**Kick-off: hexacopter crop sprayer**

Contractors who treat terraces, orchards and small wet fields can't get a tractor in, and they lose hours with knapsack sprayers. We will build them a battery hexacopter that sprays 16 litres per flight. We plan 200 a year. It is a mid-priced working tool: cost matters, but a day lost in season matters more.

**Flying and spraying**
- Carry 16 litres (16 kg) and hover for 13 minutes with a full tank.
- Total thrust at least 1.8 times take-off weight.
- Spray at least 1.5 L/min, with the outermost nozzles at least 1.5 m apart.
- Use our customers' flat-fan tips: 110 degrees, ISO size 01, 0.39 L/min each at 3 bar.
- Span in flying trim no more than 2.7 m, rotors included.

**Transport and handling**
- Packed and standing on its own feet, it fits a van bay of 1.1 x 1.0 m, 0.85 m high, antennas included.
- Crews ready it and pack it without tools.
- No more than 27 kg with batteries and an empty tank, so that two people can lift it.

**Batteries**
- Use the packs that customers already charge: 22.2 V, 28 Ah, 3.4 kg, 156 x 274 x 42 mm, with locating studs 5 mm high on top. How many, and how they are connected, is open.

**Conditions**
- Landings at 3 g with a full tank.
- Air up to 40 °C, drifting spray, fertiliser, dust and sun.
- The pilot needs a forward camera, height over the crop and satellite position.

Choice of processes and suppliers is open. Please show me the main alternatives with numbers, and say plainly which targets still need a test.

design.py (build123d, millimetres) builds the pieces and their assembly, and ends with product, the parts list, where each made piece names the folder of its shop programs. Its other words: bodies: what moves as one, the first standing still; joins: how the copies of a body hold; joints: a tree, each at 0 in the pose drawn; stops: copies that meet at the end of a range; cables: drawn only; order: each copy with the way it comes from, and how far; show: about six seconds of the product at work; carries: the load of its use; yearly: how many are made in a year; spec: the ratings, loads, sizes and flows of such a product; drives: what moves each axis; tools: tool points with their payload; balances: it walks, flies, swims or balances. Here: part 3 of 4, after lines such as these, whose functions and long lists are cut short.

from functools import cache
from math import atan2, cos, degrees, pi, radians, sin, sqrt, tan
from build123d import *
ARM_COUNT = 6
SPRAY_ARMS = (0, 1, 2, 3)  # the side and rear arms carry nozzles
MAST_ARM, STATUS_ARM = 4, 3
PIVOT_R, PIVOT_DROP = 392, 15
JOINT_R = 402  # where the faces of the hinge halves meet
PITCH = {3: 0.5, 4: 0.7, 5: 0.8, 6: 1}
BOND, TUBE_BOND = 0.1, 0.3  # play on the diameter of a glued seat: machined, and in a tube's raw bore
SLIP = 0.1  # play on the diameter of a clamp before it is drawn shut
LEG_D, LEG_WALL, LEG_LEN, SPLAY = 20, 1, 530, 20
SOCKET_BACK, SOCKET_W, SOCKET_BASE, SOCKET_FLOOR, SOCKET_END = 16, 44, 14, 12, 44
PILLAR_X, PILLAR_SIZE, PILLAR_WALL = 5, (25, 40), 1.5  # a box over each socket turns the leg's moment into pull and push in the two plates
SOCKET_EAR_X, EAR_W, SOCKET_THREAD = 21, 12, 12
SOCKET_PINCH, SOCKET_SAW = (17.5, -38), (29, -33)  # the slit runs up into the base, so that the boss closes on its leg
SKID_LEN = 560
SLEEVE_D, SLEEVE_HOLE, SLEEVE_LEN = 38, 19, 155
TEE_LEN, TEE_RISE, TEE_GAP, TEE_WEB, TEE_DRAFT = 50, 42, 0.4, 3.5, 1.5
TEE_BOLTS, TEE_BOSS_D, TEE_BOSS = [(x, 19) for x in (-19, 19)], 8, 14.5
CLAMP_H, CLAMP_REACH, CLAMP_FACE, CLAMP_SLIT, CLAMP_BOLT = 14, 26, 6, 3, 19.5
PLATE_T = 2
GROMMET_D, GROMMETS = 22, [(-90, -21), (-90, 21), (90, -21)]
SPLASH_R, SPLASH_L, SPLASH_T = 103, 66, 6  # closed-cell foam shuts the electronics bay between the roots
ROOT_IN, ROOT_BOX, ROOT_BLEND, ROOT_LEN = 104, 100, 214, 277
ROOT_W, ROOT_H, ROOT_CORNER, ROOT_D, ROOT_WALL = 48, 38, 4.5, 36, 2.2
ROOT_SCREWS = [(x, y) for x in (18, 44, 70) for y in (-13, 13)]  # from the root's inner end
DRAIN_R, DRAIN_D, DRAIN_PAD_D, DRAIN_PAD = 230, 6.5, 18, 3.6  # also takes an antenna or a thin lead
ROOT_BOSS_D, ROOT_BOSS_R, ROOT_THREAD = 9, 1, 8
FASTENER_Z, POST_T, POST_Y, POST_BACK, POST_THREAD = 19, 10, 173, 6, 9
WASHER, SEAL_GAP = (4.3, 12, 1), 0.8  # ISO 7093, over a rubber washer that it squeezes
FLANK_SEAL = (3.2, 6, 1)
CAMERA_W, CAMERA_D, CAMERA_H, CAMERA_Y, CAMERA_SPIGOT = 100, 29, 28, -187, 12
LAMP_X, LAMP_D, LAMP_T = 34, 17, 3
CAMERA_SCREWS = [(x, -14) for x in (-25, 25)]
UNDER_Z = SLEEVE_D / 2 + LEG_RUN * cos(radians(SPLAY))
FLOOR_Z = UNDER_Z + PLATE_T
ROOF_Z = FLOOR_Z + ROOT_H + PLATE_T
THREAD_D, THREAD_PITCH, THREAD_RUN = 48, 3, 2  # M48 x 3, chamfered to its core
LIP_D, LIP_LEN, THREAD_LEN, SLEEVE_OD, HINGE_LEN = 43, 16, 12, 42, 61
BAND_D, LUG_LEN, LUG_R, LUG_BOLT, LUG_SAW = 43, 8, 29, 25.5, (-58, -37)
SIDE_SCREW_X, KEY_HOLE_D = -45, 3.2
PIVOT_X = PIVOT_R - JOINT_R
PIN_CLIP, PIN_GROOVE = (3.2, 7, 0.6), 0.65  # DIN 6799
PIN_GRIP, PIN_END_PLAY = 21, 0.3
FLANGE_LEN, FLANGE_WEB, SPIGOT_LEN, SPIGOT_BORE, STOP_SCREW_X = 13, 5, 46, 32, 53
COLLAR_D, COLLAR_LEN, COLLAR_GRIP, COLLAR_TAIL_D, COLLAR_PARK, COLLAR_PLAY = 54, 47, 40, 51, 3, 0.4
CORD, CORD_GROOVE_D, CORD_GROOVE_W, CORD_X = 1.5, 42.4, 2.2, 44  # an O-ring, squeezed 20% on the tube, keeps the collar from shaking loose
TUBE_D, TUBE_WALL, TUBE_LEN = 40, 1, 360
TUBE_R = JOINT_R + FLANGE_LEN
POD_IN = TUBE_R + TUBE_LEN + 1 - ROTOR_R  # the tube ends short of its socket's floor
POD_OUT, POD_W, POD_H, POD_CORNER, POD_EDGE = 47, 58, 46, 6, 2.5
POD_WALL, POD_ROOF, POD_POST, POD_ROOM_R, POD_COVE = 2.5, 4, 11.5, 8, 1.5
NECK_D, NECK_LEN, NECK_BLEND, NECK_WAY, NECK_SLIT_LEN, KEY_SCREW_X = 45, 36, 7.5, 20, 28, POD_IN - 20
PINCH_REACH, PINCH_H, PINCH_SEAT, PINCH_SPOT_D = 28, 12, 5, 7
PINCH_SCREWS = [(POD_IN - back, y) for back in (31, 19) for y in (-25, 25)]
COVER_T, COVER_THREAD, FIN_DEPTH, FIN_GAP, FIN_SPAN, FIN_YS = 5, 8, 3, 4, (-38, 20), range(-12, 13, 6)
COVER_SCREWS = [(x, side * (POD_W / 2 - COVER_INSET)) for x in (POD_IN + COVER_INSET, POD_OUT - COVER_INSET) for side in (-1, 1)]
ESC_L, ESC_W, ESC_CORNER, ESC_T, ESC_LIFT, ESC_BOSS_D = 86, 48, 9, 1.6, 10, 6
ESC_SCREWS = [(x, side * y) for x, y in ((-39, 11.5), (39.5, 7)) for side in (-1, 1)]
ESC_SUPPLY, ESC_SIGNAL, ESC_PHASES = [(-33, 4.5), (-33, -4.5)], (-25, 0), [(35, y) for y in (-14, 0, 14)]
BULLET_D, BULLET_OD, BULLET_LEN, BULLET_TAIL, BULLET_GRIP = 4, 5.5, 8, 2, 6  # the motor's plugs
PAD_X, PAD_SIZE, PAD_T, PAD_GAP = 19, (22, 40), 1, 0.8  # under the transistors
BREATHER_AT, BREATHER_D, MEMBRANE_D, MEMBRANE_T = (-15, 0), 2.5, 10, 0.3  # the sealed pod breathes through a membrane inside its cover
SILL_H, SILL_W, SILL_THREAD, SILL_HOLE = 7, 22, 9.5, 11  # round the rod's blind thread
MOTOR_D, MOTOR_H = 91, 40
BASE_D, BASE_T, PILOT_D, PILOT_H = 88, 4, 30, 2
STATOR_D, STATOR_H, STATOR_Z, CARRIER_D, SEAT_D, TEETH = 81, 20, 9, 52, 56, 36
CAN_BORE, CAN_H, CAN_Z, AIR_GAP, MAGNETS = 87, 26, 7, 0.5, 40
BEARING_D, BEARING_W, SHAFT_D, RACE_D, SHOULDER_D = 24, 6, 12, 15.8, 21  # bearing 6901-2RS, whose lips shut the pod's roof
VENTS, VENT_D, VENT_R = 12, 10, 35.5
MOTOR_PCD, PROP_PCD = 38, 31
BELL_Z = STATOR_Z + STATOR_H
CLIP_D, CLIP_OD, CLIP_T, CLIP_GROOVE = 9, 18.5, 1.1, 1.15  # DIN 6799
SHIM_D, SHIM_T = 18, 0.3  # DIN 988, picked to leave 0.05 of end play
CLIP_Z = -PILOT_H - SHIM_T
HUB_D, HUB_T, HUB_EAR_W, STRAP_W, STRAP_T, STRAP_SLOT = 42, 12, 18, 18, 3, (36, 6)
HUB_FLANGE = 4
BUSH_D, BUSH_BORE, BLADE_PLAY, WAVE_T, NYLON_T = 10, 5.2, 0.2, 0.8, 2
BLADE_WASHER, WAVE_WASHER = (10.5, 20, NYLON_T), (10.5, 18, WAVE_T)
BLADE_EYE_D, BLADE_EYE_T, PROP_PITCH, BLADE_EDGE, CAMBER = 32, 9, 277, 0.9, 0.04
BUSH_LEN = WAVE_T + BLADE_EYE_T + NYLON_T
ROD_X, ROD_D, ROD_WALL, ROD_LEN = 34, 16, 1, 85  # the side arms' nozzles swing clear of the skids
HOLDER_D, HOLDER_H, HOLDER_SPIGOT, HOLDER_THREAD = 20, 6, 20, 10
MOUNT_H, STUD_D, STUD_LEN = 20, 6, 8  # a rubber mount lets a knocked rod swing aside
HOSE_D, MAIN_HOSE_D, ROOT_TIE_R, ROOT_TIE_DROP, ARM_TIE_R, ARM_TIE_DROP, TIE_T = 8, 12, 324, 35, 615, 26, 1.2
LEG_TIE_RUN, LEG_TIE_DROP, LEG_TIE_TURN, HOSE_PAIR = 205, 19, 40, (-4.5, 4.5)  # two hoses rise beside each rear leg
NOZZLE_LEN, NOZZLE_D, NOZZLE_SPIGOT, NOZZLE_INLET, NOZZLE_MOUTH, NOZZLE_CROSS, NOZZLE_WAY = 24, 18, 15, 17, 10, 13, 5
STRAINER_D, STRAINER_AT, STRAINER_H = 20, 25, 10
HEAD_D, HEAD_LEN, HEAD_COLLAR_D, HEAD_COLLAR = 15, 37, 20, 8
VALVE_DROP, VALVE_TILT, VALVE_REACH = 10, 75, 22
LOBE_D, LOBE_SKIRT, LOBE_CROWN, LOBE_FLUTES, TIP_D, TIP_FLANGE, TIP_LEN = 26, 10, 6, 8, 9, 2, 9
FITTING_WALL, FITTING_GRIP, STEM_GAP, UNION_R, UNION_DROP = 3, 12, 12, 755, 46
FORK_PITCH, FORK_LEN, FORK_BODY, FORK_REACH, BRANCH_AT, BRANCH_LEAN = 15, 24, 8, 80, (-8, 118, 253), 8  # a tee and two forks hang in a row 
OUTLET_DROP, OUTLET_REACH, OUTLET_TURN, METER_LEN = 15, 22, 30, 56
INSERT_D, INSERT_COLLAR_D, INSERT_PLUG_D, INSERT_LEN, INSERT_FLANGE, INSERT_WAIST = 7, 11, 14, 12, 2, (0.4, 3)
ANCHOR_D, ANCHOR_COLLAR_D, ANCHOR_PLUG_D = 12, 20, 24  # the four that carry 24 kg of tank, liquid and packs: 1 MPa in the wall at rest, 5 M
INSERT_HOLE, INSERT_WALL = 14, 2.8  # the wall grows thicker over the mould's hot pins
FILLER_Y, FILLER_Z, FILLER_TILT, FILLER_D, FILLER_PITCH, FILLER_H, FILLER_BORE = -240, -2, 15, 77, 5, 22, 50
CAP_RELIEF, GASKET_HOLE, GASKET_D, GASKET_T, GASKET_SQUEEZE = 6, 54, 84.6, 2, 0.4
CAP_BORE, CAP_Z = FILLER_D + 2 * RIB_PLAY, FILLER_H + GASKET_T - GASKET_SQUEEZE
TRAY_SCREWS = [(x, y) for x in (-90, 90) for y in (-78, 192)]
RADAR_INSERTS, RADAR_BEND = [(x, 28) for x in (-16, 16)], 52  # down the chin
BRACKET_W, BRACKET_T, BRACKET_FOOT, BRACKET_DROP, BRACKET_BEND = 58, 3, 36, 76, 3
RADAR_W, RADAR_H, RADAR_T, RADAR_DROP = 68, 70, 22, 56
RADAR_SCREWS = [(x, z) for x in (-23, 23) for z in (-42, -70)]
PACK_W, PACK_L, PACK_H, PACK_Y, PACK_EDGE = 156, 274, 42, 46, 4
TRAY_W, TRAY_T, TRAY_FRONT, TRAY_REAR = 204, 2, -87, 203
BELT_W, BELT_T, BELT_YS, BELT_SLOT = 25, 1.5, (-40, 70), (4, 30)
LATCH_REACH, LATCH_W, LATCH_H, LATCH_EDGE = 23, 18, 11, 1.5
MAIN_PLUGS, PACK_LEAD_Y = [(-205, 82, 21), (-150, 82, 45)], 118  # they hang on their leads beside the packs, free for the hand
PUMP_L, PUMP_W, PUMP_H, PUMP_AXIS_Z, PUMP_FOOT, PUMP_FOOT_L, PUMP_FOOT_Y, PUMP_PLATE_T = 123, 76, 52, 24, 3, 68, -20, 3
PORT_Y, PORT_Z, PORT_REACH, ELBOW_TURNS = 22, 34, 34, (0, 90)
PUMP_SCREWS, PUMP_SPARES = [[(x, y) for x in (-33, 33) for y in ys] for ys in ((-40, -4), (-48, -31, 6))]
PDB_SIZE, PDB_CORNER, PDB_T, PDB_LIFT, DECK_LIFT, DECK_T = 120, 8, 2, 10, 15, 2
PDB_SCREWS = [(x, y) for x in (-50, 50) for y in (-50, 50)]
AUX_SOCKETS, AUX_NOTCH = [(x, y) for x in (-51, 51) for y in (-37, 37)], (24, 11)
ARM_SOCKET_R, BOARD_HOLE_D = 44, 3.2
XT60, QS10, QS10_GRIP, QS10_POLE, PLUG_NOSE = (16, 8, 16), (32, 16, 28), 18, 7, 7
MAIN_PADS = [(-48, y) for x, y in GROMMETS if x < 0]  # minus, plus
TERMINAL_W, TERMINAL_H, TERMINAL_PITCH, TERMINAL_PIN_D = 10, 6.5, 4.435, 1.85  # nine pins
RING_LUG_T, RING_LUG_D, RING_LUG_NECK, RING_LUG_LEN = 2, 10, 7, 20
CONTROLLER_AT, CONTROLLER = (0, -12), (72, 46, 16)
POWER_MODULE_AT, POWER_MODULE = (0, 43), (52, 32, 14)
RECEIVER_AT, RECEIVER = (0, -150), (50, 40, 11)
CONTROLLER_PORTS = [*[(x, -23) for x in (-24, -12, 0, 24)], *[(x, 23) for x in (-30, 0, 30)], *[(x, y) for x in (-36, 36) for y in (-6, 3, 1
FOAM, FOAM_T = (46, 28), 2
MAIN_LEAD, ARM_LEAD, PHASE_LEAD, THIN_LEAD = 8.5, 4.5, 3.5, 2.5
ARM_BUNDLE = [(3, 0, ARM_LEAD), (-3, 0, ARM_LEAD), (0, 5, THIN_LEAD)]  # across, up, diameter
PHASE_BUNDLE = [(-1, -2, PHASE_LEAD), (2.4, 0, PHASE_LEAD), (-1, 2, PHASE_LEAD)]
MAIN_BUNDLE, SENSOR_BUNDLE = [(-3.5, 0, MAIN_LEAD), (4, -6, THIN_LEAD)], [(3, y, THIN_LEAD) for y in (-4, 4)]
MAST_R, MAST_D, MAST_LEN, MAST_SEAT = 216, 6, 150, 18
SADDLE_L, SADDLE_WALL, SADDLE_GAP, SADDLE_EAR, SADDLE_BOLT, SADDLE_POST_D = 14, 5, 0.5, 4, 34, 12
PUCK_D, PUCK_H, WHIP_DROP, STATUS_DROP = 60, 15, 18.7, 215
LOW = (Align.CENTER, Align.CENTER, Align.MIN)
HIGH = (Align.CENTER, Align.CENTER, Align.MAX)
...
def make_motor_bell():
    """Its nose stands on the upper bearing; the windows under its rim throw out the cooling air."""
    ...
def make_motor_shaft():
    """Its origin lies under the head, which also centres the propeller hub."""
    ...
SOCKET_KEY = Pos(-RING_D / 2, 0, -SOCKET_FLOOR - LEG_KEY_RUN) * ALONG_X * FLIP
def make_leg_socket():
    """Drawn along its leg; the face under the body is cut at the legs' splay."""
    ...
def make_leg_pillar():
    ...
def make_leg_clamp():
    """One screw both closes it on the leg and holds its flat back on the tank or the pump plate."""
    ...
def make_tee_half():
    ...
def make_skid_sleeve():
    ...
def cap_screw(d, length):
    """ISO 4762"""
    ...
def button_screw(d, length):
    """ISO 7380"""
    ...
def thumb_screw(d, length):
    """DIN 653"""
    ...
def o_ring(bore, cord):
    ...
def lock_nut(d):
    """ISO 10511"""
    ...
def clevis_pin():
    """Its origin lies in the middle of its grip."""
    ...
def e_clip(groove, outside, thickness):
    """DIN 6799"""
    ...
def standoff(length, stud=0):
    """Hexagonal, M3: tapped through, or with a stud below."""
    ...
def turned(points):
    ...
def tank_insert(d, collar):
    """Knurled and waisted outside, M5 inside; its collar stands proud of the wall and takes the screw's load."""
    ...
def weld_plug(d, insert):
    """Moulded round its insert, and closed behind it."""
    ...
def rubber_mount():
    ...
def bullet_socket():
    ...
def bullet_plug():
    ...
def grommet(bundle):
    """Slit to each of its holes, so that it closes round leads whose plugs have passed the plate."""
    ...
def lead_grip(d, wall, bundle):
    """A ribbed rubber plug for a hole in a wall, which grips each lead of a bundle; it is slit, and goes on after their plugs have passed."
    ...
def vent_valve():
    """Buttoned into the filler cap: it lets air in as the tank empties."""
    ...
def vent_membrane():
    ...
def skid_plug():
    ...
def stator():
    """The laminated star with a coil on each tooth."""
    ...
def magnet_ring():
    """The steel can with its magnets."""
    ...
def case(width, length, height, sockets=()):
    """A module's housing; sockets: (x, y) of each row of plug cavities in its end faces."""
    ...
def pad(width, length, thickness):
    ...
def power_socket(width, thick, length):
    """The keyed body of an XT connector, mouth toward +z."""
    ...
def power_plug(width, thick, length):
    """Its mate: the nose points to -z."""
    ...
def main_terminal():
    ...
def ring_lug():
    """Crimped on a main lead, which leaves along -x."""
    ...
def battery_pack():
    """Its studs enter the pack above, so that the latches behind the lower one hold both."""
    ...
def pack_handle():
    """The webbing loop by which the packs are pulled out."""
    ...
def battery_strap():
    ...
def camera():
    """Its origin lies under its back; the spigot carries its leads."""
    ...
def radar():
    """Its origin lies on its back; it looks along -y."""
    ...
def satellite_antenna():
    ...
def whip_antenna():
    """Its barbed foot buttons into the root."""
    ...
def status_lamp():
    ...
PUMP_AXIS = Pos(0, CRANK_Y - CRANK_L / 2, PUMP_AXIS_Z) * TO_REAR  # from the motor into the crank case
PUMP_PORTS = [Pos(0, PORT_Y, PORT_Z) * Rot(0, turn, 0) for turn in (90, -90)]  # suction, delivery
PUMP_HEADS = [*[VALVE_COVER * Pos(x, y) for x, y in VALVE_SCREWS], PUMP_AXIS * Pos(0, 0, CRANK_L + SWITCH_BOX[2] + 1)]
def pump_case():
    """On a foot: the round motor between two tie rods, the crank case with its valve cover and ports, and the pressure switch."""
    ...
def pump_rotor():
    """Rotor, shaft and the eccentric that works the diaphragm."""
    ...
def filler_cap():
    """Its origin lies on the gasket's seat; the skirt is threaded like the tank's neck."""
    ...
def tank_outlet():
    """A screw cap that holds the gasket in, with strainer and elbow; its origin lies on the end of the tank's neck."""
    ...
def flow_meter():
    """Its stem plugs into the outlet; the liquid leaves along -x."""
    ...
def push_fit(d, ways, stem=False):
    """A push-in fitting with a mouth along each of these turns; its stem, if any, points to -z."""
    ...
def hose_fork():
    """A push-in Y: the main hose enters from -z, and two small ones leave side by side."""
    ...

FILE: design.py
def nozzle_body():
    """It plugs into the rod; the hose enters from above, between the rod and the strainer."""
    across = Pos(0, 0, -NOZZLE_CROSS) * ALONG_X
    with BuildPart() as body:
        Cylinder((ROD_D - TUBE_BOND) / 2 - ROD_WALL, NOZZLE_SPIGOT, align=LOW)
        Cylinder(NOZZLE_D / 2, NOZZLE_LEN, align=HIGH)
        with Locations(across):
            Cylinder(NOZZLE_D / 2 - 1, STRAINER_AT, align=HIGH)
            with Locations((0, 0, -STRAINER_AT)):
                Cylinder(STRAINER_D / 2, STRAINER_H, align=HIGH)
                with PolarLocations(STRAINER_D / 2 + 1.5, LOBE_FLUTES):
                    Cylinder(2.5, STRAINER_H, align=HIGH, mode=CUT)
        with Locations((-NOZZLE_INLET, 0, -NOZZLE_CROSS)):
            Cylinder(HOSE_D / 2 + FITTING_WALL, NOZZLE_CROSS + NOZZLE_MOUTH, align=LOW)
            Cylinder(HOSE_D / 2, NOZZLE_CROSS + NOZZLE_MOUTH, align=LOW, mode=CUT)
        with Locations(across):
            Cylinder(NOZZLE_WAY / 2 - 0.5, STRAINER_AT, align=HIGH, mode=CUT)
        with Locations((0, 0, NOZZLE_WAY - NOZZLE_CROSS)):
            Cylinder(NOZZLE_WAY / 2, NOZZLE_LEN, align=HIGH, mode=CUT)
    return body.part


def nozzle_head():
    """Two lobes: the tip's looks straight down, and the anti-drip valve's stands out to the side."""
    with BuildPart() as head:
        Cylinder(HEAD_COLLAR_D / 2, HEAD_COLLAR, align=HIGH)
        chamfer(head.edges().sort_by(Axis.Z)[0], 2)
        with Locations(TIP_SEAT):
            Cylinder(HEAD_D / 2, HEAD_LEN, align=LOW)
        with Locations(VALVE_SEAT):
            Cylinder(HEAD_D / 2 - 1, VALVE_REACH, align=LOW)
            Cylinder(HEAD_D / 2, LOBE_SKIRT, align=LOW)
            Cylinder(NOZZLE_WAY / 2 - 0.5, VALVE_REACH, align=LOW, mode=CUT)
        Hole(NOZZLE_WAY / 2)
    return head.part


def valve_nut():
    """Fluted and domed; its origin lies on the end of its lobe."""
    with BuildPart() as nut:
        revolve(about_z([(0, -TIP_FLANGE), (HEAD_D / 2, -TIP_FLANGE), (HEAD_D / 2, LOBE_SKIRT), (LOBE_D / 2, LOBE_SKIRT), (LOBE_D / 2, -LOBE_CROWN), (0, -LOBE_CROWN)]))
        crown, mouth = nut.edges().filter_by(GeomType.CIRCLE).group_by(SortBy.RADIUS)[-1].sort_by(Axis.Z)
        fillet(crown, LOBE_CROWN)
        fillet(mouth, 3)
        with PolarLocations(LOBE_D / 2 + 1.5, LOBE_FLUTES, 180 / LOBE_FLUTES):
            Hole(3)
    return nut.part


def nozzle_cap():
    """The same nut with two wings, open for the tip."""
    with BuildPart() as cap:
        with BuildSketch(Plane.XZ.rotated((0, 0, 360 / LOBE_FLUTES))):
            with Locations(*[(side * (LOBE_D / 2 - 1), LOBE_SKIRT / 2 - 2) for side in (1, -1)]):
                RectangleRounded(8, LOBE_SKIRT, 2)
        extrude(amount=1.2, both=True)
        add(valve_nut())
        Hole(TIP_D / 2)
    return cap.part


def nozzle_tip():
    way, r = NOZZLE_WAY / 2, TIP_D / 2
    with BuildPart() as tip:
        revolve(about_z([(way, 0), (HEAD_D / 2, 0), (HEAD_D / 2, -TIP_FLANGE), (r, -TIP_FLANGE), (r, 1 - TIP_LEN), (r - 1, -TIP_LEN), (0.5, -TIP_LEN), (0.5, 2.5 - TIP_LEN), (way, 4 - TIP_LEN)]))
        with Locations(Pos(0, 0, -TIP_LEN) * Rot(45, 0, 0)):
            Box(TIP_D, 2, 2, mode=CUT)
    return tip.part


def hose_tie(d, drop, hoses=(0,)):
    """A cable tie round a tube of diameter d and the hoses that lie side by side below it."""
    with BuildPart() as tie:
        with BuildSketch(Plane.YZ):
            Circle(d / 2 + TIE_T)
            Rectangle(5, drop, align=(Align.CENTER, Align.MAX))
            with Locations(*[(y, -drop) for y in hoses]):
                Circle(HOSE_D / 2 + TIE_T)
                Circle(HOSE_D / 2, mode=CUT)
            Circle(d / 2, mode=CUT)
        extrude(amount=2.4, both=True)
    return tie.part


# ================================================================ where each copy stands
ROOT_ENDS = [root * Pos(ROOT_IN, 0, 0) for root in ROOTS]
FIXED = [root * Pos(JOINT_R, 0, 0) for root in ROOTS]
MOVING = [arm * Pos(JOINT_R, 0, 0) for arm in ARMS]
PIVOTS = [half * Pos(PIVOT_X, -PIN_END_PLAY / 2, -PIVOT_DROP) * TO_REAR for half in FIXED]
BEARINGS = [motor * Pos(0, 0, z) for motor in MOTORS for z in (-PILOT_H, BELL_Z - BEARING_W)]
BULLETS = [cover * Pos(x, y, ESC_LIFT + ESC_T) for cover in COVERS for x, y in ESC_PHASES]
BLADES = [pin * Pos(0, 0, WAVE_T + BLADE_EYE_T / 2) for pin in BLADE_PINS]
LATCHES = [Pos(x, y, TRAY_Z) * Rot(0, 0, 180 * (x > 0)) for x, y in TRAY_SCREWS if y > 0]
SKID_ENDS = [skid * end * Pos(0, 0, SKID_LEN / 2) for skid in SKIDS for end in (Pos(), FLIP)]
ARM_SOCKETS = [heading * Pos(ARM_SOCKET_R, 0, PDB_Z + XT60[1] / 2) * Plane.YZ.location for heading in HEADINGS]
SOCKETS = ARM_SOCKETS + [Pos(x, y, PDB_Z) for x, y in AUX_SOCKETS]
MAIN_SOCKETS = [Pos(x, y, TRAY_Z + z) * Plane.ZX.location for x, y, z in MAIN_PLUGS]
RING_LUGS = [Pos(x, y, PDB_Z + TERMINAL_H) for x, y in MAIN_PADS]
CAMERA = Pos(0, CAMERA_Y, FLOOR_Z)
WALLS = [root * Rot(0, 0, -90) * Pos(SPLASH_R, 0, 0) * Plane.YZ.location for root in ROOTS]
METER = TANK * OUTLET * ELBOW * Pos(-OUTLET_REACH, 0, 0)
PUMP_ELBOWS = [PUMP * port * Pos(0, 0, PORT_REACH + STEM_GAP) * Rot(0, 0, turn) for port, turn in zip(PUMP_PORTS, ELBOW_TURNS)]
HOSE_TEE = Pos(BRANCH_AT) * Rot(0, BRANCH_LEAN, 0)
FORKS = [HOSE_TEE * Rot(0, turn, 0) * Pos(0, 0, FORK_REACH) * Rot(0, 0, roll) for turn, roll in ((90, 45), (-90, 90))]

LEG_TIES = [LEGS[k] * Pos(0, 0, -LEG_TIE_RUN) * Rot(0, 0, side * LEG_TIE_TURN) * Rot(0, -90, 0) for k, side in ((1, 1), (2, -1))]
UNIONS = [ARMS[k] * Pos(UNION_R, 0, -UNION_DROP) * ALONG_X for k in SPRAY_ARMS]
WHIP, STATUS = ROOTS[0] * Pos(DRAIN_R, 0, -WHIP_DROP), ROOTS[STATUS_ARM] * Pos(DRAIN_R, 0, -STATUS_DROP)

PLACES = {
    "Bottom plate": [Pos(0, 0, UNDER_Z)],
    "Top plate": [Pos(0, 0, ROOF_Z - PLATE_T)],
    "Canopy": [Pos(0, 0, FLOOR_Z)],
    "Canopy post": [Pos(0, POST_Y, FLOOR_Z)],
    "Post screw": [Pos(0, POST_Y, UNDER_Z) * FLIP, Pos(0, POST_Y, ROOF_Z)],
    "Canopy seal": [Pos(0, 0, FLOOR_Z) * FASTENER],
    "Canopy washer": [Pos(0, 0, FLOOR_Z) * FASTENER * Pos(0, 0, SEAL_GAP)],
    "Canopy screw": [Pos(0, 0, FLOOR_Z) * FASTENER * Pos(0, 0, SEAL_GAP + WASHER[2])],
    "Canopy block": [Pos(0, 0, FLOOR_Z) * block for block in BLOCKS],
    "Block screw": [Pos(x, y, UNDER_Z) * FLIP for x, y in BLOCK_HOLES],
    "Flank seal": [Pos(0, 0, FLOOR_Z) * screw for screw in FLANK_SCREWS],
    "Flank screw": [Pos(0, 0, FLOOR_Z) * screw * Pos(0, 0, SEAL_GAP) for screw in FLANK_SCREWS],
    "Nose wall": WALLS[:1],
    "Splash wall": WALLS[1:],
    "Main lead grommet": [Pos(x, y, UNDER_Z) for x, y in GROMMETS if x < 0],
    "Sensor lead grommet": [Pos(x, y, UNDER_Z) for x, y in GROMMETS if x > 0],
    "Root": ROOT_ENDS,
    "Root screw": [end * face * Pos(x, y, PLATE_T) for face in ROOT_FACES for end in ROOT_ENDS for x, y in ROOT_SCREWS],
    "Root hinge": FIXED,
    "Sleeve screw": [half * Pos(SIDE_SCREW_X, 0, 0) * side * Pos(0, 0, SLEEVE_OD / 2) for half in FIXED for side in (TO_FRONT, TO_REAR)],
    "Lug screw": [half * Pos(LUG_LEN / 2 - HINGE_LEN, EAR_W / 2, -LUG_BOLT) * TO_REAR for half in FIXED],
    "Hinge pin": PIVOTS,
    "Pin clip": [pin * Pos(0, 0, -PIN_GRIP / 2 - PIN_CLIP[2]) * Rot(0, 0, -90) for pin in PIVOTS],
    "Arm hinge": MOVING,
    "Lock collar": [half * Pos(COLLAR_PARK, 0, 0) for half in MOVING],
    "Collar ring": [half * Pos(COLLAR_PARK + CORD_X, 0, 0) * ALONG_X for half in MOVING],
    "Arm tube": [arm * Pos(TUBE_R, 0, 0) for arm in ARMS],
    "Tube screw": [arm * Pos(TUBE_R + x, 0, 0) * Rot(180 * (side < 0), 0, 0) * Pos(0, 0, d / 2) for arm in ARMS for (x, side), d in zip(TUBE_HOLES, (TUBE_D, TUBE_D, POD_H))],
    "Motor pod": PODS,
    "Arm lead grommet": [pod * Pos(POD_IN, 0, 0) * Plane.YZ.location for pod in PODS],
    "Phase lead grommet": [motor * Pos(VENT_R, 0, -POD_ROOF) for motor in MOTORS],
    "Pinch screw": [pod * Pos(x, y, PINCH_SEAT) for pod in PODS for x, y in PINCH_SCREWS],
    "Pod cover": COVERS,
    "Pod gasket": COVERS,
    "Cover screw": [cover * Pos(x, y, -COVER_T) * FLIP for cover in COVERS for x, y in COVER_SCREWS],
    "Thermal pad": [cover * Pos(PAD_X, 0, ESC_LIFT - PAD_GAP) for cover in COVERS],
    "Vent membrane": [cover * Pos(*BREATHER_AT) for cover in COVERS],
    "Speed controller": [cover * Pos(0, 0, ESC_LIFT) for cover in COVERS],
    "Phase socket": BULLETS,
    "Phase plug": [socket * Pos(0, 0, BULLET_LEN) for socket in BULLETS],
    "Controller screw": [cover * Pos(x, y, ESC_LIFT + ESC_T) for cover in COVERS for x, y in ESC_SCREWS],
    "Motor base": MOTORS,
    "Motor screw": [motor * Pos(x, y, -POD_ROOF) * FLIP for motor in MOTORS for x, y in circle_of(MOTOR_PCD, 4)],
    "Stator": [motor * Pos(0, 0, STATOR_Z) for motor in MOTORS],
    "Magnet ring": [motor * Pos(0, 0, CAN_Z) for motor in MOTORS],
    "Bearing outer ring": BEARINGS,
    "Bearing inner ring": BEARINGS,
    "Motor bell": [motor * Pos(0, 0, BELL_Z) for motor in MOTORS],
    "Motor shaft": [motor * Pos(0, 0, MOTOR_H) for motor in MOTORS],
    "Shaft shim": [motor * Pos(0, 0, CLIP_Z) for motor in MOTORS],
    "Shaft clip": [motor * Pos(0, 0, CLIP_Z - CLIP_T) for motor in MOTORS],
    "Prop hub": [motor * Pos(0, 0, MOTOR_H) for motor in MOTORS],
    "Hub screw": [motor * Pos(x, y, MOTOR_H + HUB_FLANGE) for motor in MOTORS for x, y in circle_of(PROP_PCD, 4)],
    "Pivot bush": BLADE_PINS,
    "Wave washer": BLADE_PINS,
    "Blade CCW": [place for k, place in enumerate(BLADES) if k // 2 % 2 == 0],
    "Blade CW": [place for k, place in enumerate(BLADES) if k // 2 % 2 == 1],
    "Blade washer": [pin * Pos(0, 0, BUSH_LEN - NYLON_T) for pin in BLADE_PINS],
    "Prop strap": [motor * Pos(0, 0, MOTOR_H + HUB_T + BUSH_LEN) for motor in MOTORS],
    "Blade bolt": [pin * Pos(0, 0, BUSH_LEN + STRAP_T) for pin in BLADE_PINS],
    "Rod mount": RODS,
    "Rod holder": RODS,
    "Drop rod": NOZZLES,
    "Nozzle body": NOZZLES,
    "Nozzle head": HEADS,
    "Nozzle tip": [head * TIP_SEAT for head in HEADS],
    "Nozzle cap": [head * TIP_SEAT for head in HEADS],
    "Valve nut": [head * VALVE_SEAT for head in HEADS],
    "Root hose tie": [ROOTS[k] * Pos(ROOT_TIE_R, 0, 0) for k in SPRAY_ARMS],
    "Arm hose tie": [ARMS[k] * Pos(ARM_TIE_R, 0, 0) for k in SPRAY_ARMS],
    "Hose union": UNIONS,
    "Leg hose tie": LEG_TIES,
    "Hose tee": [HOSE_TEE],
    "Hose fork": FORKS,
    "Pump elbow": PUMP_ELBOWS,
    "Leg socket": LEGS,
    "Leg pillar": [hip * Pos(PILLAR_X, 0, FLOOR_Z) for hip in HIPS],
    "Socket screw": [Pos(x, y, ROOF_Z) for x, y in SOCKET_HOLES],
    "Leg screw": [leg * Pos(SOCKET_PINCH[0], EAR_W / 2, SOCKET_PINCH[1]) * TO_REAR for leg in LEGS],
    "Leg key screw": [leg * SOCKET_KEY for leg in LEGS],
    "Leg": [leg * Pos(0, 0, -SOCKET_FLOOR) * FLIP for leg in LEGS],
    "Leg clamp": TANK_CLAMPS + PUMP_CLAMPS,
    "Tank screw": [clamp * Pos(CLAMP_FACE, CLAMP_BOLT, 0) * ALONG_X for clamp in TANK_CLAMPS],
    "Plate bolt": [clamp * Pos(CLAMP_FACE, CLAMP_BOLT, 0) * ALONG_X for clamp in PUMP_CLAMPS],
    "Plate nut": [PUMP * Pos(x, y) for x, y in PUMP_BOLTS],
    "Skid": [skid * Pos(0, 0, -SKID_LEN / 2) for skid in SKIDS],
    "Tee half": [tee * Rot(0, turn, 0) for tee in TEES for turn in (0, 180)],
    "Tee bolt": [tee * Pos(x, y, TEE_GAP + TEE_WEB) for tee in TEES for x, y in TEE_BOLTS],
    "Skid bolt": [tee * Pos(0, 0, TEE_BOSS) for tee in TEES],
    "Tee nut": [tee * Pos(x, y, -TEE_GAP - TEE_WEB) * FLIP for tee in TEES for x, y in TEE_BOLTS] + [tee * FLIP * Pos(0, 0, TEE_BOSS) for tee in TEES],
    "Skid sleeve": [end * Pos(0, 0, -SLEEVE_LEN) for end in SKID_ENDS],
    "Skid plug": SKID_ENDS,
    "Tank": [TANK],
    "Tank insert": [TANK * place for place in INSERTS],
    "Insert plug": [TANK * place for place in INSERTS],
    "Tank anchor": [TANK * place for place in ANCHORS],
    "Anchor plug": [TANK * place for place in ANCHORS],
    "Cap gasket": [TANK * FILLER * Pos(0, 0, FILLER_H - GASKET_SQUEEZE)],
    "Filler cap": [TANK * FILLER * Pos(0, 0, CAP_Z)],
    "Vent valve": [TANK * FILLER * Pos(0, 0, CAP_Z)],
    "Outlet gasket": [TANK * OUTLET * Pos(0, 0, GASKET_SQUEEZE - GASKET_T)],
    "Tank outlet": [TANK * OUTLET],
    "Flow meter": [METER],
    "Pump plate": [PUMP_SEAT],
    "Pump": [PUMP],
    "Pump rotor": [PUMP * PUMP_AXIS],
    "Pump screw": [PUMP * head for head in PUMP_HEADS],
    "Pump bolt": [PUMP * Pos(x, y, PUMP_FOOT) for x, y in PUMP_SCREWS],
    "Pump nut": [PUMP_SEAT * Pos(x, y) * FLIP for x, y in PUMP_SCREWS],
    "Radar bracket": [BRACKET],
    "Bracket screw": [TANK * CHIN_FACE * Pos(x, -INSERT_FLANGE - BRACKET_T, -down) * TO_FRONT for x, down in RADAR_INSERTS],
    "Radar": [BRACKET * Pos(0, -BRACKET_T, -RADAR_DROP)],
    "Radar screw": [BRACKET * Pos(x, 0, z) * TO_REAR for x, z in RADAR_SCREWS],
    "Battery tray": [Pos(0, 0, TRAY_Z - TRAY_T)],
    "Tray screw": [Pos(x, y, TRAY_Z) for x, y in TRAY_SCREWS if y < 0],
    "Battery latch": LATCHES,
    "Latch screw": [latch * Pos(0, 0, LATCH_H) for latch in LATCHES],
    "Battery pack": [Pos(0, PACK_Y, TRAY_Z + k * PACK_H) for k in range(2)],
    "Pack handle": [Pos(0, PACK_Y + PACK_L / 2, TRAY_Z + PACK_H - 18)],
    "Battery strap": [Pos(0, y, TRAY_Z) for y in BELT_YS],
    "Main socket": MAIN_SOCKETS,
    "Main plug": [socket * Pos(0, 0, QS10[2]) for socket in MAIN_SOCKETS],
    "Board standoff": [Pos(x, y, FLOOR_Z) for x, y in PDB_SCREWS],
    "Distribution board": [Pos(0, 0, PDB_Z - PDB_T)],
    "Power socket": SOCKETS,
    "Power plug": [socket * Pos(0, 0, XT60[2]) for socket in SOCKETS[:-1]],
    "Main terminal": [Pos(x, y, PDB_Z) for x, y in MAIN_PADS],
    "Ring lug": RING_LUGS,
    "Terminal screw": [lug * Pos(0, 0, RING_LUG_T) for lug in RING_LUGS],
    "Deck standoff": [Pos(x, y, PDB_Z) for x, y in PDB_SCREWS],
    "Deck": [Pos(0, 0, DECK_Z - DECK_T)],
    "Standoff screw": [Pos(x, y, z) * face for z, face in ((UNDER_Z, FLIP), (DECK_Z, Pos())) for x, y in PDB_SCREWS],
    "Foam tape": [Pos(*CONTROLLER_AT, DECK_Z), Pos(*POWER_MODULE_AT, DECK_Z), Pos(*RECEIVER_AT, ROOF_Z)],
    "Flight controller": [Pos(*CONTROLLER_AT, DECK_Z + FOAM_T)],
    "Power module": [Pos(*POWER_MODULE_AT, DECK_Z + FOAM_T)],
    "Receiver": [Pos(*RECEIVER_AT, ROOF_Z + FOAM_T)],
    "Camera": [CAMERA],
    "Camera lamp": [CAMERA * Pos(x, LAMP_T - CAMERA_D, CAMERA_H / 2) * TO_FRONT for x in (-LAMP_X, LAMP_X)],
    "Camera screw": [Pos(x, y, UNDER_Z) * FLIP for x, y in CAMERA_HOLES],
    "Mast foot": [SADDLE],
    "Mast clamp": [SADDLE * FLIP],
    "Mast bolt": [SADDLE * Pos(0, y, SADDLE_GAP + SADDLE_EAR) for y in (-SADDLE_BOLT, SADDLE_BOLT)],
    "Mast nut": [SADDLE * FLIP * Pos(0, y, SADDLE_GAP + SADDLE_EAR) for y in (-SADDLE_BOLT, SADDLE_BOLT)],
    "Mast": [SADDLE * Pos(0, 0, MAST_Z)],
    "Satellite antenna": [SADDLE * Pos(0, 0, MAST_Z + MAST_LEN)],
    "Whip antenna": [WHIP],
    "Root lead grommet": [ROOTS[k] * Pos(DRAIN_R, 0, -WHIP_DROP) for k in (STATUS_ARM, MAST_ARM)],
    "Status lamp": [STATUS],
}


def placed(name, piece):
    return [place * piece for place in PLACES[name]]


if __name__ == "__main__":
    assembly = Compound(children=[
        *placed("Bottom plate", make_bottom_plate()),  # Bottom plate
        *placed("Top plate", make_top_plate()),  # Top plate
        *placed("Canopy", make_canopy()),  # Canopy
        *placed("Canopy post", make_canopy_post()),  # Canopy post
        *placed("Post screw", cap_screw(4, 8)),  # Post screw
        *placed("Canopy seal", ring(*WASHER)),  # Canopy seal
        *placed("Canopy washer", ring(*WASHER)),  # Canopy washer
        *placed("Canopy screw", button_screw(4, 12)),  # Canopy screw
        *placed("Canopy block", make_canopy_block()),  # Canopy block
        *placed("Block screw", button_screw(3, 8)),  # Block screw
        *placed("Flank seal", ring(*FLANK_SEAL)),  # Flank seal
        *placed("Flank screw", button_screw(3, 8)),  # Flank screw
        *placed("Nose wall", make_nose_wall()),  # Nose wall
        *placed("Splash wall", make_splash_wall()),  # Splash wall
        *placed("Main lead grommet", grommet(MAIN_BUNDLE)),  # Main lead grommet
        *placed("Sensor lead grommet", grommet(SENSOR_BUNDLE)),  # Sensor lead grommet
        *placed("Root", make_root()),  # Root
        *placed("Root screw", cap_screw(4, 10)),  # Root screw
        *placed("Root hinge", make_root_hinge()),  # Root hinge
        *placed("Sleeve screw", button_screw(3, 6)),  # Sleeve screw
        *placed("Lug screw", cap_screw(3, 12)),  # Lug screw
        *placed("Hinge pin", clevis_pin()),  # Hinge pin
        *placed("Pin clip", e_clip(*PIN_CLIP)),  # Pin clip
        *placed("Arm hinge", make_arm_hinge()),  # Arm hinge
        *placed("Lock collar", make_lock_collar()),  # Lock collar
        *placed("Collar ring", o_ring(TUBE_D, CORD)),  # Collar ring
        *placed("Arm tube", make_arm_tube()),  # Arm tube
        *placed("Tube screw", button_screw(3, 5)),  # Tube screw
        *placed("Motor pod", make_motor_pod()),  # Motor pod
        *placed("Arm lead grommet", lead_grip(NECK_WAY, POD_WALL, ARM_BUNDLE)),  # Arm lead grommet
        *placed("Phase lead grommet", lead_grip(VENT_D, POD_ROOF + BASE_T, PHASE_BUNDLE)),  # Phase lead grommet
        *placed("Pinch screw", cap_screw(3, 12)),  # Pinch screw
        *placed("Pod cover", make_pod_cover()),  # Pod cover
        *placed("Pod gasket", make_pod_gasket()),  # Pod gasket
        *placed("Cover screw", button_screw(3, 12)),  # Cover screw
        *placed("Thermal pad", pad(*PAD_SIZE, PAD_T)),  # Thermal pad
        *placed("Vent membrane", vent_membrane()),  # Vent membrane
        *placed("Speed controller", make_speed_controller()),  # Speed controller
        *placed("Phase socket", bullet_socket()),  # Phase socket
        *placed("Phase plug", bullet_plug()),  # Phase plug
        *placed("Controller screw", cap_screw(3, 8)),  # Controller screw
        *placed("Motor base", make_motor_base()),  # Motor base
        *placed("Motor screw", cap_screw(4, 12)),  # Motor screw
        *placed("Stator", stator()),  # Stator
        *placed("Magnet ring", magnet_ring()),  # Magnet ring
        *placed("Bearing outer ring", ring(RACE_D + BOND, BEARING_D, BEARING_W)),  # Bearing outer ring
        *placed("Bearing inner ring", ring(SHAFT_D, RACE_D, BEARING_W)),  # Bearing inner ring
        *placed("Motor bell", make_motor_bell()),  # Motor bell
        *placed("Motor shaft", make_motor_shaft()),  # Motor shaft
        *placed("Shaft shim", ring(SHAFT_D + SLIP, SHIM_D, SHIM_T)),  # Shaft shim
        *placed("Shaft clip", e_clip(CLIP_D, CLIP_OD, CLIP_T)),  # Shaft clip
        *placed("Prop hub", make_prop_hub()),  # Prop hub
        *placed("Hub screw", cap_screw(4, 12)),  # Hub screw
        *placed("Pivot bush", make_pivot_bush()),  # Pivot bush
        *placed("Wave washer", ring(*WAVE_WASHER)),  # Wave washer
        *placed("Blade CCW", make_blade_ccw()),  # Blade CCW
        *placed("Blade CW", make_blade_cw()),  # Blade CW
        *placed("Blade washer", ring(*BLADE_WASHER)),  # Blade washer
        *placed("Prop strap", make_prop_strap()),  # Prop strap
        *placed("Blade bolt", cap_screw(5, 25)),  # Blade bolt
        *placed("Rod mount", rubber_mount()),  # Rod mount
        *placed("Rod holder", make_rod_holder()),  # Rod holder
        *placed("Drop rod", make_drop_rod()),  # Drop rod
        *placed("Nozzle body", nozzle_body()),  # Nozzle body
        *placed("Nozzle head", nozzle_head()),  # Nozzle head
        *placed("Valve nut", valve_nut()),  # Valve nut
        *placed("Nozzle tip", nozzle_tip()),  # Nozzle tip
        *placed("Nozzle cap", nozzle_cap()),  # Nozzle cap
        *placed("Root hose tie", hose_tie(ROOT_D, ROOT_TIE_DROP)),  # Root hose tie
        *placed("Arm hose tie", hose_tie(TUBE_D, ARM_TIE_DROP)),  # Arm hose tie
        *placed("Leg hose tie", hose_tie(LEG_D, LEG_TIE_DROP, HOSE_PAIR)),  # Leg hose tie
        *placed("Hose union", push_fit(HOSE_D, [Pos(), FLIP])),  # Hose union
        *placed("Hose tee", push_fit(MAIN_HOSE_D, [ALONG_X, ALONG_X * FLIP, TO_FRONT])),  # Hose tee
        *placed("Hose fork", hose_fork()),  # Hose fork
        *placed("Pump elbow", push_fit(MAIN_HOSE_D, [TO_FRONT], stem=True)),  # Pump elbow
        *placed("Leg socket", make_leg_socket()),  # Leg socket
        *placed("Leg pillar", make_leg_pillar()),  # Leg pillar
        *placed("Socket screw", cap_screw(4, 50)),  # Socket screw
        *placed("Leg screw", cap_screw(3, 12)),  # Leg screw
        *placed("Leg key screw", button_screw(3, 5)),  # Leg key screw
        *placed("Leg", make_leg()),  # Leg
        *placed("Leg clamp", make_leg_clamp()),  # Leg clamp
        *placed("Tank screw", cap_screw(5, 30)),  # Tank screw
        *placed("Plate bolt", cap_screw(5, 30)),  # Plate bolt
        *placed("Plate nut", lock_nut(5)),  # Plate nut
        *placed("Skid", make_skid()),  # Skid
        *placed("Tee half", make_tee_half()),  # Tee half
        *placed("Tee bolt", cap_screw(3, 14)),  # Tee bolt
        *placed("Skid bolt", cap_screw(3, 35)),  # Skid bolt
        *placed("Tee nut", lock_nut(3)),  # Tee nut
        *placed("Skid sleeve", make_skid_sleeve()),  # Skid sleeve
        *placed("Skid plug", skid_plug()),  # Skid plug
        *placed("Tank", make_tank()),  # Tank
        *placed("Tank insert", tank_insert(INSERT_D, INSERT_COLLAR_D)),  # Tank insert
        *placed("Insert plug", weld_plug(INSERT_PLUG_D, tank_insert(INSERT_D, INSERT_COLLAR_D))),  # Insert plug
        *placed("Tank anchor", tank_insert(ANCHOR_D, ANCHOR_COLLAR_D)),  # Tank anchor
        *placed("Anchor plug", weld_plug(ANCHOR_PLUG_D, tank_insert(ANCHOR_D, ANCHOR_COLLAR_D))),  # Anchor plug
        *placed("Cap gasket", ring(GASKET_HOLE, GASKET_D, GASKET_T)),  # Cap gasket
        *placed("Filler cap", filler_cap()),  # Filler cap
        *placed("Vent valve", vent_valve()),  # Vent valve
        *placed("Outlet gasket", make_outlet_gasket()),  # Outlet gasket
        *placed("Tank outlet", tank_outlet()),  # Tank outlet
        *placed("Flow meter", flow_meter()),  # Flow meter
        *placed("Pump plate", make_pump_plate()),  # Pump plate
        *placed("Pump", pump_case()),  # Pump
        *placed("Pump rotor", pump_rotor()),  # Pump rotor
        *placed("Pump screw", button_screw(3, 6)),  # Pump screw
        *placed("Pump bolt", button_screw(4, 12)),  # Pump bolt
        *placed("Pump nut", lock_nut(4)),  # Pump nut
        *placed("Radar bracket", make_radar_bracket()),  # Radar bracket
        *placed("Bracket screw", button_screw(5, 16)),  # Bracket screw
        *placed("Radar", radar()),  # Radar
        *placed("Radar screw", button_screw(3, 10)),  # Radar screw
        *placed("Battery tray", make_battery_tray()),  # Battery tray
        *placed("Tray screw", button_screw(5, 12)),  # Tray screw
        *placed("Battery latch", make_battery_latch()),  # Battery latch
        *placed("Latch screw", thumb_screw(5, 25)),  # Latch screw
        *placed("Battery pack", battery_pack()),  # Battery pack
        *placed("Pack handle", pack_handle()),  # Pack handle
        *placed("Battery strap", battery_strap()),  # Battery strap
        *placed("Main socket", power_socket(*QS10)),  # Main socket
        *placed("Main plug", power_plug(*QS10[:2], QS10_GRIP)),  # Main plug
        *placed("Board standoff", standoff(PDB_LIFT)),  # Board standoff
        *placed("Distribution board", make_distribution_board()),  # Distribution board
        *placed("Power socket", power_socket(*XT60)),  # Power socket
        *placed("Power plug", power_plug(*XT60[:2], 9)),  # Power plug
        *placed("Main terminal", main_terminal()),  # Main terminal
        *placed("Ring lug", ring_lug()),  # Ring lug
        *placed("Terminal screw", button_screw(5, 8)),  # Terminal screw
        *placed("Deck standoff", standoff(DECK_LIFT, 6)),  # Deck standoff
        *placed("Deck", make_deck()),  # Deck
        *placed("Standoff screw", cap_screw(3, 6)),  # Standoff screw
        *placed("Foam tape", pad(*FOAM, FOAM_T)),  # Foam tape
        *placed("Flight controller", case(*CONTROLLER, CONTROLLER_PORTS)),  # Flight controller
        *placed("Power module", case(*POWER_MODULE, [(0, -16)])),  # Power module
        *placed("Receiver", case(*RECEIVER, [(x, 20) for x in (0, 10, 18)])),  # Receiver
        *placed("Camera", camera()),  # Camera
        *placed("Camera lamp", turned([(0, 0), (LAMP_D / 2, 0), (LAMP_D / 2, LAMP_T), (5, LAMP_T + 1), (0, LAMP_T + 1)])),  # Camera lamp
        *placed("Camera screw", button_screw(3, 8)),  # Camera screw
        *placed("Mast foot", make_mast_foot()),  # Mast foot
        *placed("Mast clamp", make_mast_clamp()),  # Mast clamp
        *placed("Mast bolt", cap_screw(3, 14)),  # Mast bolt
        *placed("Mast nut", lock_nut(3)),  # Mast nut
        *placed("Mast", make_mast()),  # Mast
        *placed("Satellite antenna", satellite_antenna()),  # Satellite antenna
        *placed("Whip antenna", whip_antenna()),  # Whip antenna
        *placed("Root lead grommet", lead_grip(DRAIN_D, DRAIN_PAD + 1.5, [(0, 0, THIN_LEAD)])),  # Root lead grommet
        *placed("Status lamp", status_lamp()),  # Status lamp
    ])

# ================================================================ pieces
CARBON, BLACK, GREEN, MILKY, ANODISED, STAINLESS = "#222325 plastic", "#19191a plastic", "#2fb880 plastic", "#ecebe8 plastic", "#1c1c1f anodised aluminium", "stainless steel"
LAMINATE, ALUMINIUM, HARD_ALLOY, SHEET_ALLOY, CAST_ALLOY, NYLON = "phenolic laminate", "aluminium 6061-T6", "aluminium 7075-T6", "aluminium 5052-H32", "aluminium A356", "PA6-GF30"
MOTOR_SET = "frameless outrunner motor 8120, 36N40P, 100 rpm/V, 48 V 2800 W"
PUMP_UNIT = "diaphragm pump with brushless motor, controller and push-in ports, 48 V 60 W, 5 L/min, 0.35 MPa, IP67"
CAMERA_UNIT = "FPV camera 720p with two LED lamps, 48 V 10 W"
NOZZLE_UNIT = "flat fan spray nozzle 110-01 with filter, anti-drip valve and bayonet cap"
CAP_UNIT = "moulded tank screw cap 81 x 5 with gasket and 20 mbar breather and relief valve for 5 L/min"
INSERT_UNIT, ANCHOR_UNIT = [f"spin-weld insert for polythene tanks, HDPE plug {d} x {INSERT_HOLE} with blind M5 brass thread" for d in INSERT_SOCKETS]
PACK_UNIT = "lithium polymer battery pack 6S 22.2 V 28 Ah 25C in a hard case, with fuse, protection, thermistor and gauge"


def made(folder, material, finish, **more):
    return {"folder": folder, "material": material, "finish": finish, **more}


def bought(what, material, finish, grams, **more):
    return {"bought": what, "material": material, "finish": finish, "grams": grams, **more}


def standard(what):
    return {"bought": what, "material": "stainless steel 304", "finish": STAINLESS}


def thread(male, d, frame, start, end, pitch=None):
    """A thread along the frame's z."""
    return {"male": male, "d": d, "pitch": pitch or PITCH[d], "from": (frame * Pos(0, 0, start)).position, "to": (frame * Pos(0, 0, end)).position}


def tapped(d, points, start, end):
    return [thread(False, d, Pos(x, y), start, end) for x, y in points]


PIECES = {
    "Bottom plate": made("bottom_plate", HARD_ALLOY, ANODISED),
    "Top plate": made("top_plate", HARD_ALLOY, ANODISED),
    "Canopy": made("canopy", "ASA", "#1d14c4 plastic"),
    "Canopy post": made("canopy_post", ALUMINIUM, ANODISED),
    "Root": made("root", CAST_ALLOY, "#222325 paint", threads=[thread(False, 4, face * Pos(x, y), 0, -ROOT_THREAD) for face in ROOT_FACES for x, y in ROOT_SCREWS]),
    "Root hinge": made("root_hinge", HARD_ALLOY, ANODISED, threads=[thread(True, THREAD_D, ALONG_X, -LIP_LEN, -LIP_LEN - THREAD_LEN, THREAD_PITCH)]),
    "Arm hinge": made("arm_hinge", HARD_ALLOY, ANODISED, threads=[thread(True, THREAD_D, ALONG_X, 0, FLANGE_LEN, THREAD_PITCH)]),
    "Lock collar": made("lock_collar", HARD_ALLOY, ANODISED, threads=[thread(False, THREAD_D, ALONG_X, 0, THREAD_LEN, THREAD_PITCH)]),
    "Arm tube": made("arm_tube", HARD_ALLOY, ANODISED),
    "Motor pod": made("motor_pod", CAST_ALLOY, "#1c1c1f paint"),
    "Pod cover": made("pod_cover", ALUMINIUM, ANODISED, threads=tapped(STUD_D, [(ROD_X, 0)], -COVER_T, SILL_THREAD - COVER_T) + tapped(3, ESC_SCREWS, ESC_LIFT, ESC_LIFT - COVER_THREAD)),
    "Speed controller": made("speed_controller", "FR4", "green plastic"),
    "Motor base": made("motor_base", ALUMINIUM, ANODISED),
    "Motor bell": made("motor_bell", ALUMINIUM, ANODISED),
    "Motor shaft": made("motor_shaft", "stainless steel 303", STAINLESS),
    "Prop hub": made("prop_hub", HARD_ALLOY, ANODISED),
    "Prop strap": made("prop_strap", HARD_ALLOY, ANODISED),
    "Pivot bush": made("pivot_bush", "stainless steel 303", STAINLESS),
    "Blade CCW": made("blade_ccw", NYLON, "#2e2f2e plastic"),
    "Blade CW": made("blade_cw", NYLON, "#2e2f2e plastic"),
    "Rod holder": made("rod_holder", HARD_ALLOY, ANODISED, threads=tapped(STUD_D, [(0, 0)], 0, -HOLDER_THREAD)),
    "Drop rod": made("drop_rod", HARD_ALLOY, ANODISED),
    "Leg socket": made("leg_socket", ALUMINIUM, ANODISED),
    "Leg": made("leg", HARD_ALLOY, ANODISED),
    "Leg clamp": made("leg_clamp", ALUMINIUM, ANODISED),
    "Skid": made("skid", HARD_ALLOY, ANODISED),
    "Tee half": made("tee_half", NYLON, BLACK),
    "Skid sleeve": made("skid_sleeve", "foam", "#2f3032 rubber"),
    "Tank": made("tank", "HDPE", MILKY),
    "Outlet gasket": made("outlet_gasket", "rubber EPDM", "black rubber"),
    "Pump plate": made("pump_plate", LAMINATE, CARBON),
    "Radar bracket": made("radar_bracket", SHEET_ALLOY, ANODISED),
    "Battery tray": made("battery_tray", SHEET_ALLOY, ANODISED),
    "Battery latch": made("battery_latch", "acetal (POM)", BLACK),
    "Distribution board": made("distribution_board", "FR4", BLACK),
    "Deck": made("deck", LAMINATE, CARBON),
    "Mast foot": made("mast_foot", "PA12", BLACK),
    "Mast clamp": made("mast_clamp", "PA12", BLACK),
    "Mast": made("mast", HARD_ALLOY, ANODISED),
    "Splash wall": made("splash_wall", "foam", "#2f3032 rubber"),
    "Nose wall": made("nose_wall", "foam", "#2f3032 rubber"),
    "Canopy block": made("canopy_block", ALUMINIUM, ANODISED),
    "Leg pillar": made("leg_pillar", ALUMINIUM, ANODISED),
    "Pod gasket": made("pod_gasket", "rubber EPDM", "black rubber"),
    "Post screw": standard("ISO4762 M4x8"),
    "Canopy screw": standard("ISO7380 M4x12"),
    "Root screw": standard("ISO4762 M4x10"),
    "Sleeve screw": standard("ISO7380 M3x6"),
    "Lug screw": standard("ISO4762 M3x12"),
    "Tube screw": standard("ISO7380 M3x5"),
    "Pinch screw": standard("ISO4762 M3x12"),
    "Cover screw": standard("ISO7380 M3x12"),
    "Controller screw": standard("ISO4762 M3x8"),
    "Motor screw": standard("ISO4762 M4x12"),
    "Shaft clip": standard("DIN6799 9"),
    "Hub screw": standard("ISO4762 M4x12"),
    "Blade bolt": standard("ISO4762 M5x25"),
    "Socket screw": standard("ISO4762 M4x50"),
    "Leg screw": standard("ISO4762 M3x12"),
    "Leg key screw": standard("ISO7380 M3x5"),
    "Tank screw": standard("ISO4762 M5x30"),
    "Plate bolt": standard("ISO4762 M5x30"),
    "Plate nut": standard("ISO10511 M5"),
    "Tee bolt": standard("ISO4762 M3x14"),
    "Skid bolt": standard("ISO4762 M3x35"),
    "Tee nut": standard("ISO10511 M3"),
    "Pump bolt": standard("ISO7380 M4x12"),
    "Pump nut": standard("ISO10511 M4"),
    "Bracket screw": standard("ISO7380 M5x16"),
    "Radar screw": standard("ISO7380 M3x10"),
    "Tray screw": standard("ISO7380 M5x12"),
    "Standoff screw": standard("ISO4762 M3x6"),
    "Camera screw": standard("ISO7380 M3x8"),
    "Mast bolt": standard("ISO4762 M3x14"),
    "Mast nut": standard("ISO10511 M3"),
    "Terminal screw": standard("ISO7380 M5x8"),
    "Flank screw": standard("ISO7380 M3x8"),
    "Block screw": standard("ISO7380 M3x8"),
    "Pin clip": standard("DIN6799 3.2"),
    "Hinge pin": bought("hardened clevis pin 5 h9 with clip groove, grip 21", "stainless steel 420", STAINLESS, 3.8),
    "Latch screw": bought("knurled thumb screw DIN 653 M5x25", "stainless steel 303", "blackened steel", 13, threads=[thread(True, 5, Pos(), 0, -25)]),
    "Shaft shim": bought("shim ring DIN 988 12 x 18 x 0.3", "stainless spring steel 301", STAINLESS, 0.3),
    "Collar ring": {"bought": "ORING 40x1.5", "material": "rubber EPDM", "finish": "black rubber"},
    "Canopy seal": bought("rubber washer M4", "rubber EPDM", "black rubber", 0.1),
    "Flank seal": bought("rubber washer M3", "rubber EPDM", "black rubber", 0.03),
    "Canopy washer": bought("washer ISO 7093 M4", "stainless steel 304", STAINLESS, 0.8),
    "Wave washer": bought("wave spring 10.5 x 18 x 0.3, free height 1.5, 120 N/mm", "stainless spring steel 301", STAINLESS, 0.35),
    "Blade washer": {"bought": "NYLON M10"},
    "Bearing outer ring": {"bought": "BEARING 6901"},
    "Bearing inner ring": {"bought": "BEARING 6901"},
    "Stator": bought(MOTOR_SET, "copper", "copper", 285),
    "Magnet ring": bought(MOTOR_SET, "steel", "#1c1c1f paint", 165),
    "Thermal pad": bought("self-adhesive thermal gap pad 1 mm", "rubber", "#9aa3ad rubber", 2),
    "Vent membrane": bought("self-adhesive ePTFE vent membrane 10 mm, oleophobic, IP67", "PTFE", "white plastic", 0.03),
    "Arm lead grommet": bought("split three-hole cable grommet for a 20 mm hole", "rubber EPDM", "black rubber", 1.8),
    "Phase lead grommet": bought("split three-hole cable grommet for a 10 mm hole", "rubber EPDM", "black rubber", 0.7),
    "Root lead grommet": bought("split cable grommet for a 6.5 mm hole", "rubber EPDM", "black rubber", 0.3),
    "Filler cap": bought(CAP_UNIT, "PP", "#2b2b2b plastic", 46),
    "Cap gasket": bought(CAP_UNIT, "rubber EPDM", "black rubber", 7.5),
    "Vent valve": bought(CAP_UNIT, "rubber EPDM", "#55575a rubber", 0.3),
    "Skid plug": bought("domed tube plug 20 mm", "rubber EPDM", "#2f3032 rubber", 8),
    "Tank insert": bought(INSERT_UNIT, "brass C360", "brass", 4, threads=tapped(5, [(0, 0)], INSERT_FLANGE, -INSERT_LEN)),
    "Insert plug": bought(INSERT_UNIT, "HDPE", MILKY, 2),
    "Tank anchor": bought(ANCHOR_UNIT, "brass C360", "brass", 14, threads=tapped(5, [(0, 0)], INSERT_FLANGE, -INSERT_LEN)),
    "Anchor plug": bought(ANCHOR_UNIT, "HDPE", MILKY, 5),
    "Tank outlet": bought("tank outlet screw cap 44 x 5 with strainer and swivelling 12 mm push-in elbow", "PP", BLACK, 27),
    "Flow meter": bought("turbine flow meter 0.3 to 6 L/min, 5 V 0.1 W", "acetal (POM)", BLACK, 45),
    "Pump": bought(PUMP_UNIT, NYLON, BLACK, 300),
    "Pump rotor": bought(PUMP_UNIT, "steel", "steel", 90),
    "Pump screw": bought(PUMP_UNIT, "stainless steel 304", STAINLESS, 0.5),
    "Pump elbow": bought("push-in stem elbow 12 mm", "acetal (POM)", BLACK, 14),
    "Hose tee": bought("push-in tee 12 mm", "acetal (POM)", BLACK, 24),
    "Hose fork": bought("push-in reducing Y, 12 mm to two of 8 mm", "acetal (POM)", BLACK, 18),
    "Hose union": bought("push-in union 8 mm", "acetal (POM)", "#1b2a6b plastic", 6),
    "Nozzle body": bought(NOZZLE_UNIT, NYLON, BLACK, 20),
    "Nozzle head": bought(NOZZLE_UNIT, "PP", GREEN, 9),
    "Valve nut": bought(NOZZLE_UNIT, "PP", GREEN, 6),
    "Nozzle cap": bought(NOZZLE_UNIT, "PP", GREEN, 5),
    "Nozzle tip": bought(NOZZLE_UNIT, "acetal (POM)", "#f08a4b plastic", 2),
    "Root hose tie": bought("cable tie 4.8 x 200", "PA6", BLACK, 1.2, flexible=True),
    "Leg hose tie": bought("cable tie 4.8 x 160", "PA6", BLACK, 1, flexible=True),
    "Arm hose tie": bought("cable tie 4.8 x 250", "PA6", BLACK, 1.3, flexible=True),
    "Battery pack": bought(PACK_UNIT, "PC", "#d9d9d4 plastic", 3380),
    "Pack handle": bought(PACK_UNIT, "fabric", "#8c8672 fabric", 8),
    "Battery strap": bought("hook-and-loop battery strap 25 mm", "fabric", "black fabric", 15),
    "Main socket": bought("QS10-S anti-spark socket, 180 A, 400 A peak", "PA6", "#e9b325 plastic", 24),
    "Main plug": bought("QS10-S plug, 180 A, 400 A peak", "PA6", "#e9b325 plastic", 20),
    "Power socket": bought("XT60 board socket, 60 A", "PA6", "#e9b325 plastic", 4),
    "Power plug": bought("XT60 plug, 60 A", "PA6", "#e9b325 plastic", 3),
    "Ring lug": bought("tinned ring lug 16 mm2, M5, with sleeve", "copper", "tin", 6),
    "Main terminal": bought("tinned board terminal M5, nine pins, 160 A, 320 A peak", "brass C360", "tin", 5, threads=tapped(5, [(0, 0)], TERMINAL_H, 0)),
    "Sensor lead grommet": bought("split cable grommet for a 22 mm hole, two leads 2.5", "rubber EPDM", "black rubber", 2.9),
    "Main lead grommet": bought("split cable grommet for a 22 mm hole, leads 8.5 and 2.5", "rubber EPDM", "black rubber", 2.6),
    "Phase plug": bought("4 mm bullet plug with sleeve, 80 A", "brass C360", BLACK, 1.4),
    "Phase socket": bought("4 mm bullet socket for boards, 80 A", "brass C360", "gold", 1.1),
    "Rod mount": bought("rubber mount 20 x 20 with two stainless studs M6 x 8, 70 Shore A", "rubber EPDM", "black rubber", 15,
                        threads=[thread(True, STUD_D, Pos(), 0, -STUD_LEN), thread(True, STUD_D, Pos(), MOUNT_H, MOUNT_H + STUD_LEN)]),
    "Board standoff": bought("hexagon standoff M3 x 10, female", ALUMINIUM, "aluminium", 0.6, threads=tapped(3, [(0, 0)], PDB_LIFT, 0)),
    "Deck standoff": bought("hexagon standoff M3 x 15, male-female", ALUMINIUM, "aluminium", 1, threads=[*tapped(3, [(0, 0)], DECK_LIFT, DECK_LIFT - 7), thread(True, 3, Pos(), 0, -6)]),
    "Foam tape": bought("double-sided foam tape 2 mm", "foam", "#55575a rubber", 1),
    "Flight controller": bought("agricultural flight controller with gyros, accelerometers and barometer, 5 V 3 W", ALUMINIUM, "aluminium", 90),
    "Power module": bought("power module, 52 V in, 5 V 3 A and 12 V 2 A out, fused, 2 W loss", ALUMINIUM, "aluminium", 45),
    "Receiver": bought("radio receiver with data and video link, 12 V 2 W", "ABS", "#303236 plastic", 30),
    "Camera": bought(CAMERA_UNIT, "PC", "#262626 plastic", 85, threads=tapped(3, CAMERA_SCREWS, 0, 8)),
    "Camera lamp": bought(CAMERA_UNIT, "PC", "#f6eec4 plastic", 2),
    "Radar": bought("24 GHz radar module, 12 V 2 W, IP67", "PC", "#57555a plastic", 95,
                    threads=[thread(False, 3, Pos(x, 0, z + RADAR_DROP) * TO_FRONT, 0, 8) for x, z in RADAR_SCREWS]),
    "Satellite antenna": bought("satellite antenna with compass, 5 V 0.5 W", "ASA", "white plastic", 42),
    "Whip antenna": bought("2.4 GHz whip antenna", "TPE", BLACK, 10),
    "Status lamp": bought("status LED module, 5 V 0.5 W", "PC", BLACK, 12),
}


def copies(name, k=None, each=1):
    """The names of all copies of a piece, or of its k-th set of so many."""
    numbers = range(len(PLACES[name])) if k is None else range(k * each, (k + 1) * each)
    return [f"{name}-{n + 1}" for n in numbers]


def one(name, k=0):
    return f"{name}-{k + 1}"


def on_arm(k, *names):
    """The copies of these pieces that belong to arm k."""
    return [copy for name in names for copy in copies(name, k, len(PLACES[name]) // ARM_COUNT)]


def blade_copy(n):
    return one("Blade CW" if n // 2 % 2 else "Blade CCW", n // 4 * 2 + n % 2)


def way(frame, direction):
    return ((frame * Pos(*direction)).position - frame.position).normalized()


X, Y, Z, BACK, DOWN = (1, 0, 0), (0, 1, 0), (0, 0, 1), (-1, 0, 0), (0, 0, -1)
POD_GROMMETS = ("Arm lead grommet", "Phase lead grommet")
ROD_PIECES, NOZZLE_PIECES = ("Rod mount", "Rod holder", "Drop rod"), ("Nozzle body", "Nozzle head", "Valve nut", "Nozzle tip", "Nozzle cap")

# ================================================================ bodies, joints and joins
BODIES = {"frame": ["Bottom plate-1"], "pump rotor": ["Pump rotor-1"], "cap": ["Filler cap-1", "Cap gasket-1", "Vent valve-1"]}
JOINTS = [{"name": "pump", "type": "hinge", "on": "frame", "moves": "pump rotor", "at": (PUMP * PUMP_AXIS).position, "axis": way(PUMP, Y)},
          {"name": "cap", "type": "screw", "on": "frame", "moves": "cap", "at": PLACES["Filler cap"][0].position, "axis": way(FILLER, Z), "pitch": FILLER_PITCH, "range": [0, 1260], "comes_out": True}]
STOPS, JOINS = [], []
DRIVES = [{"joint": "pump", "by": ["Pump-1", "Pump rotor-1"], "rated": 0.15, "peak": 0.3, "speed": 18000}]
for k, latch in enumerate(LATCHES):
    BODIES[f"latch {k + 1}"] = [one("Battery latch", k)]
    JOINTS.append({"name": f"latch {k + 1}", "type": "hinge", "on": "frame", "moves": f"latch {k + 1}", "at": latch.position, "axis": DOWN if k else Z, "range": [0, 277],
                   "holds_by": [one("Latch screw", k), one("Battery latch", k)]})
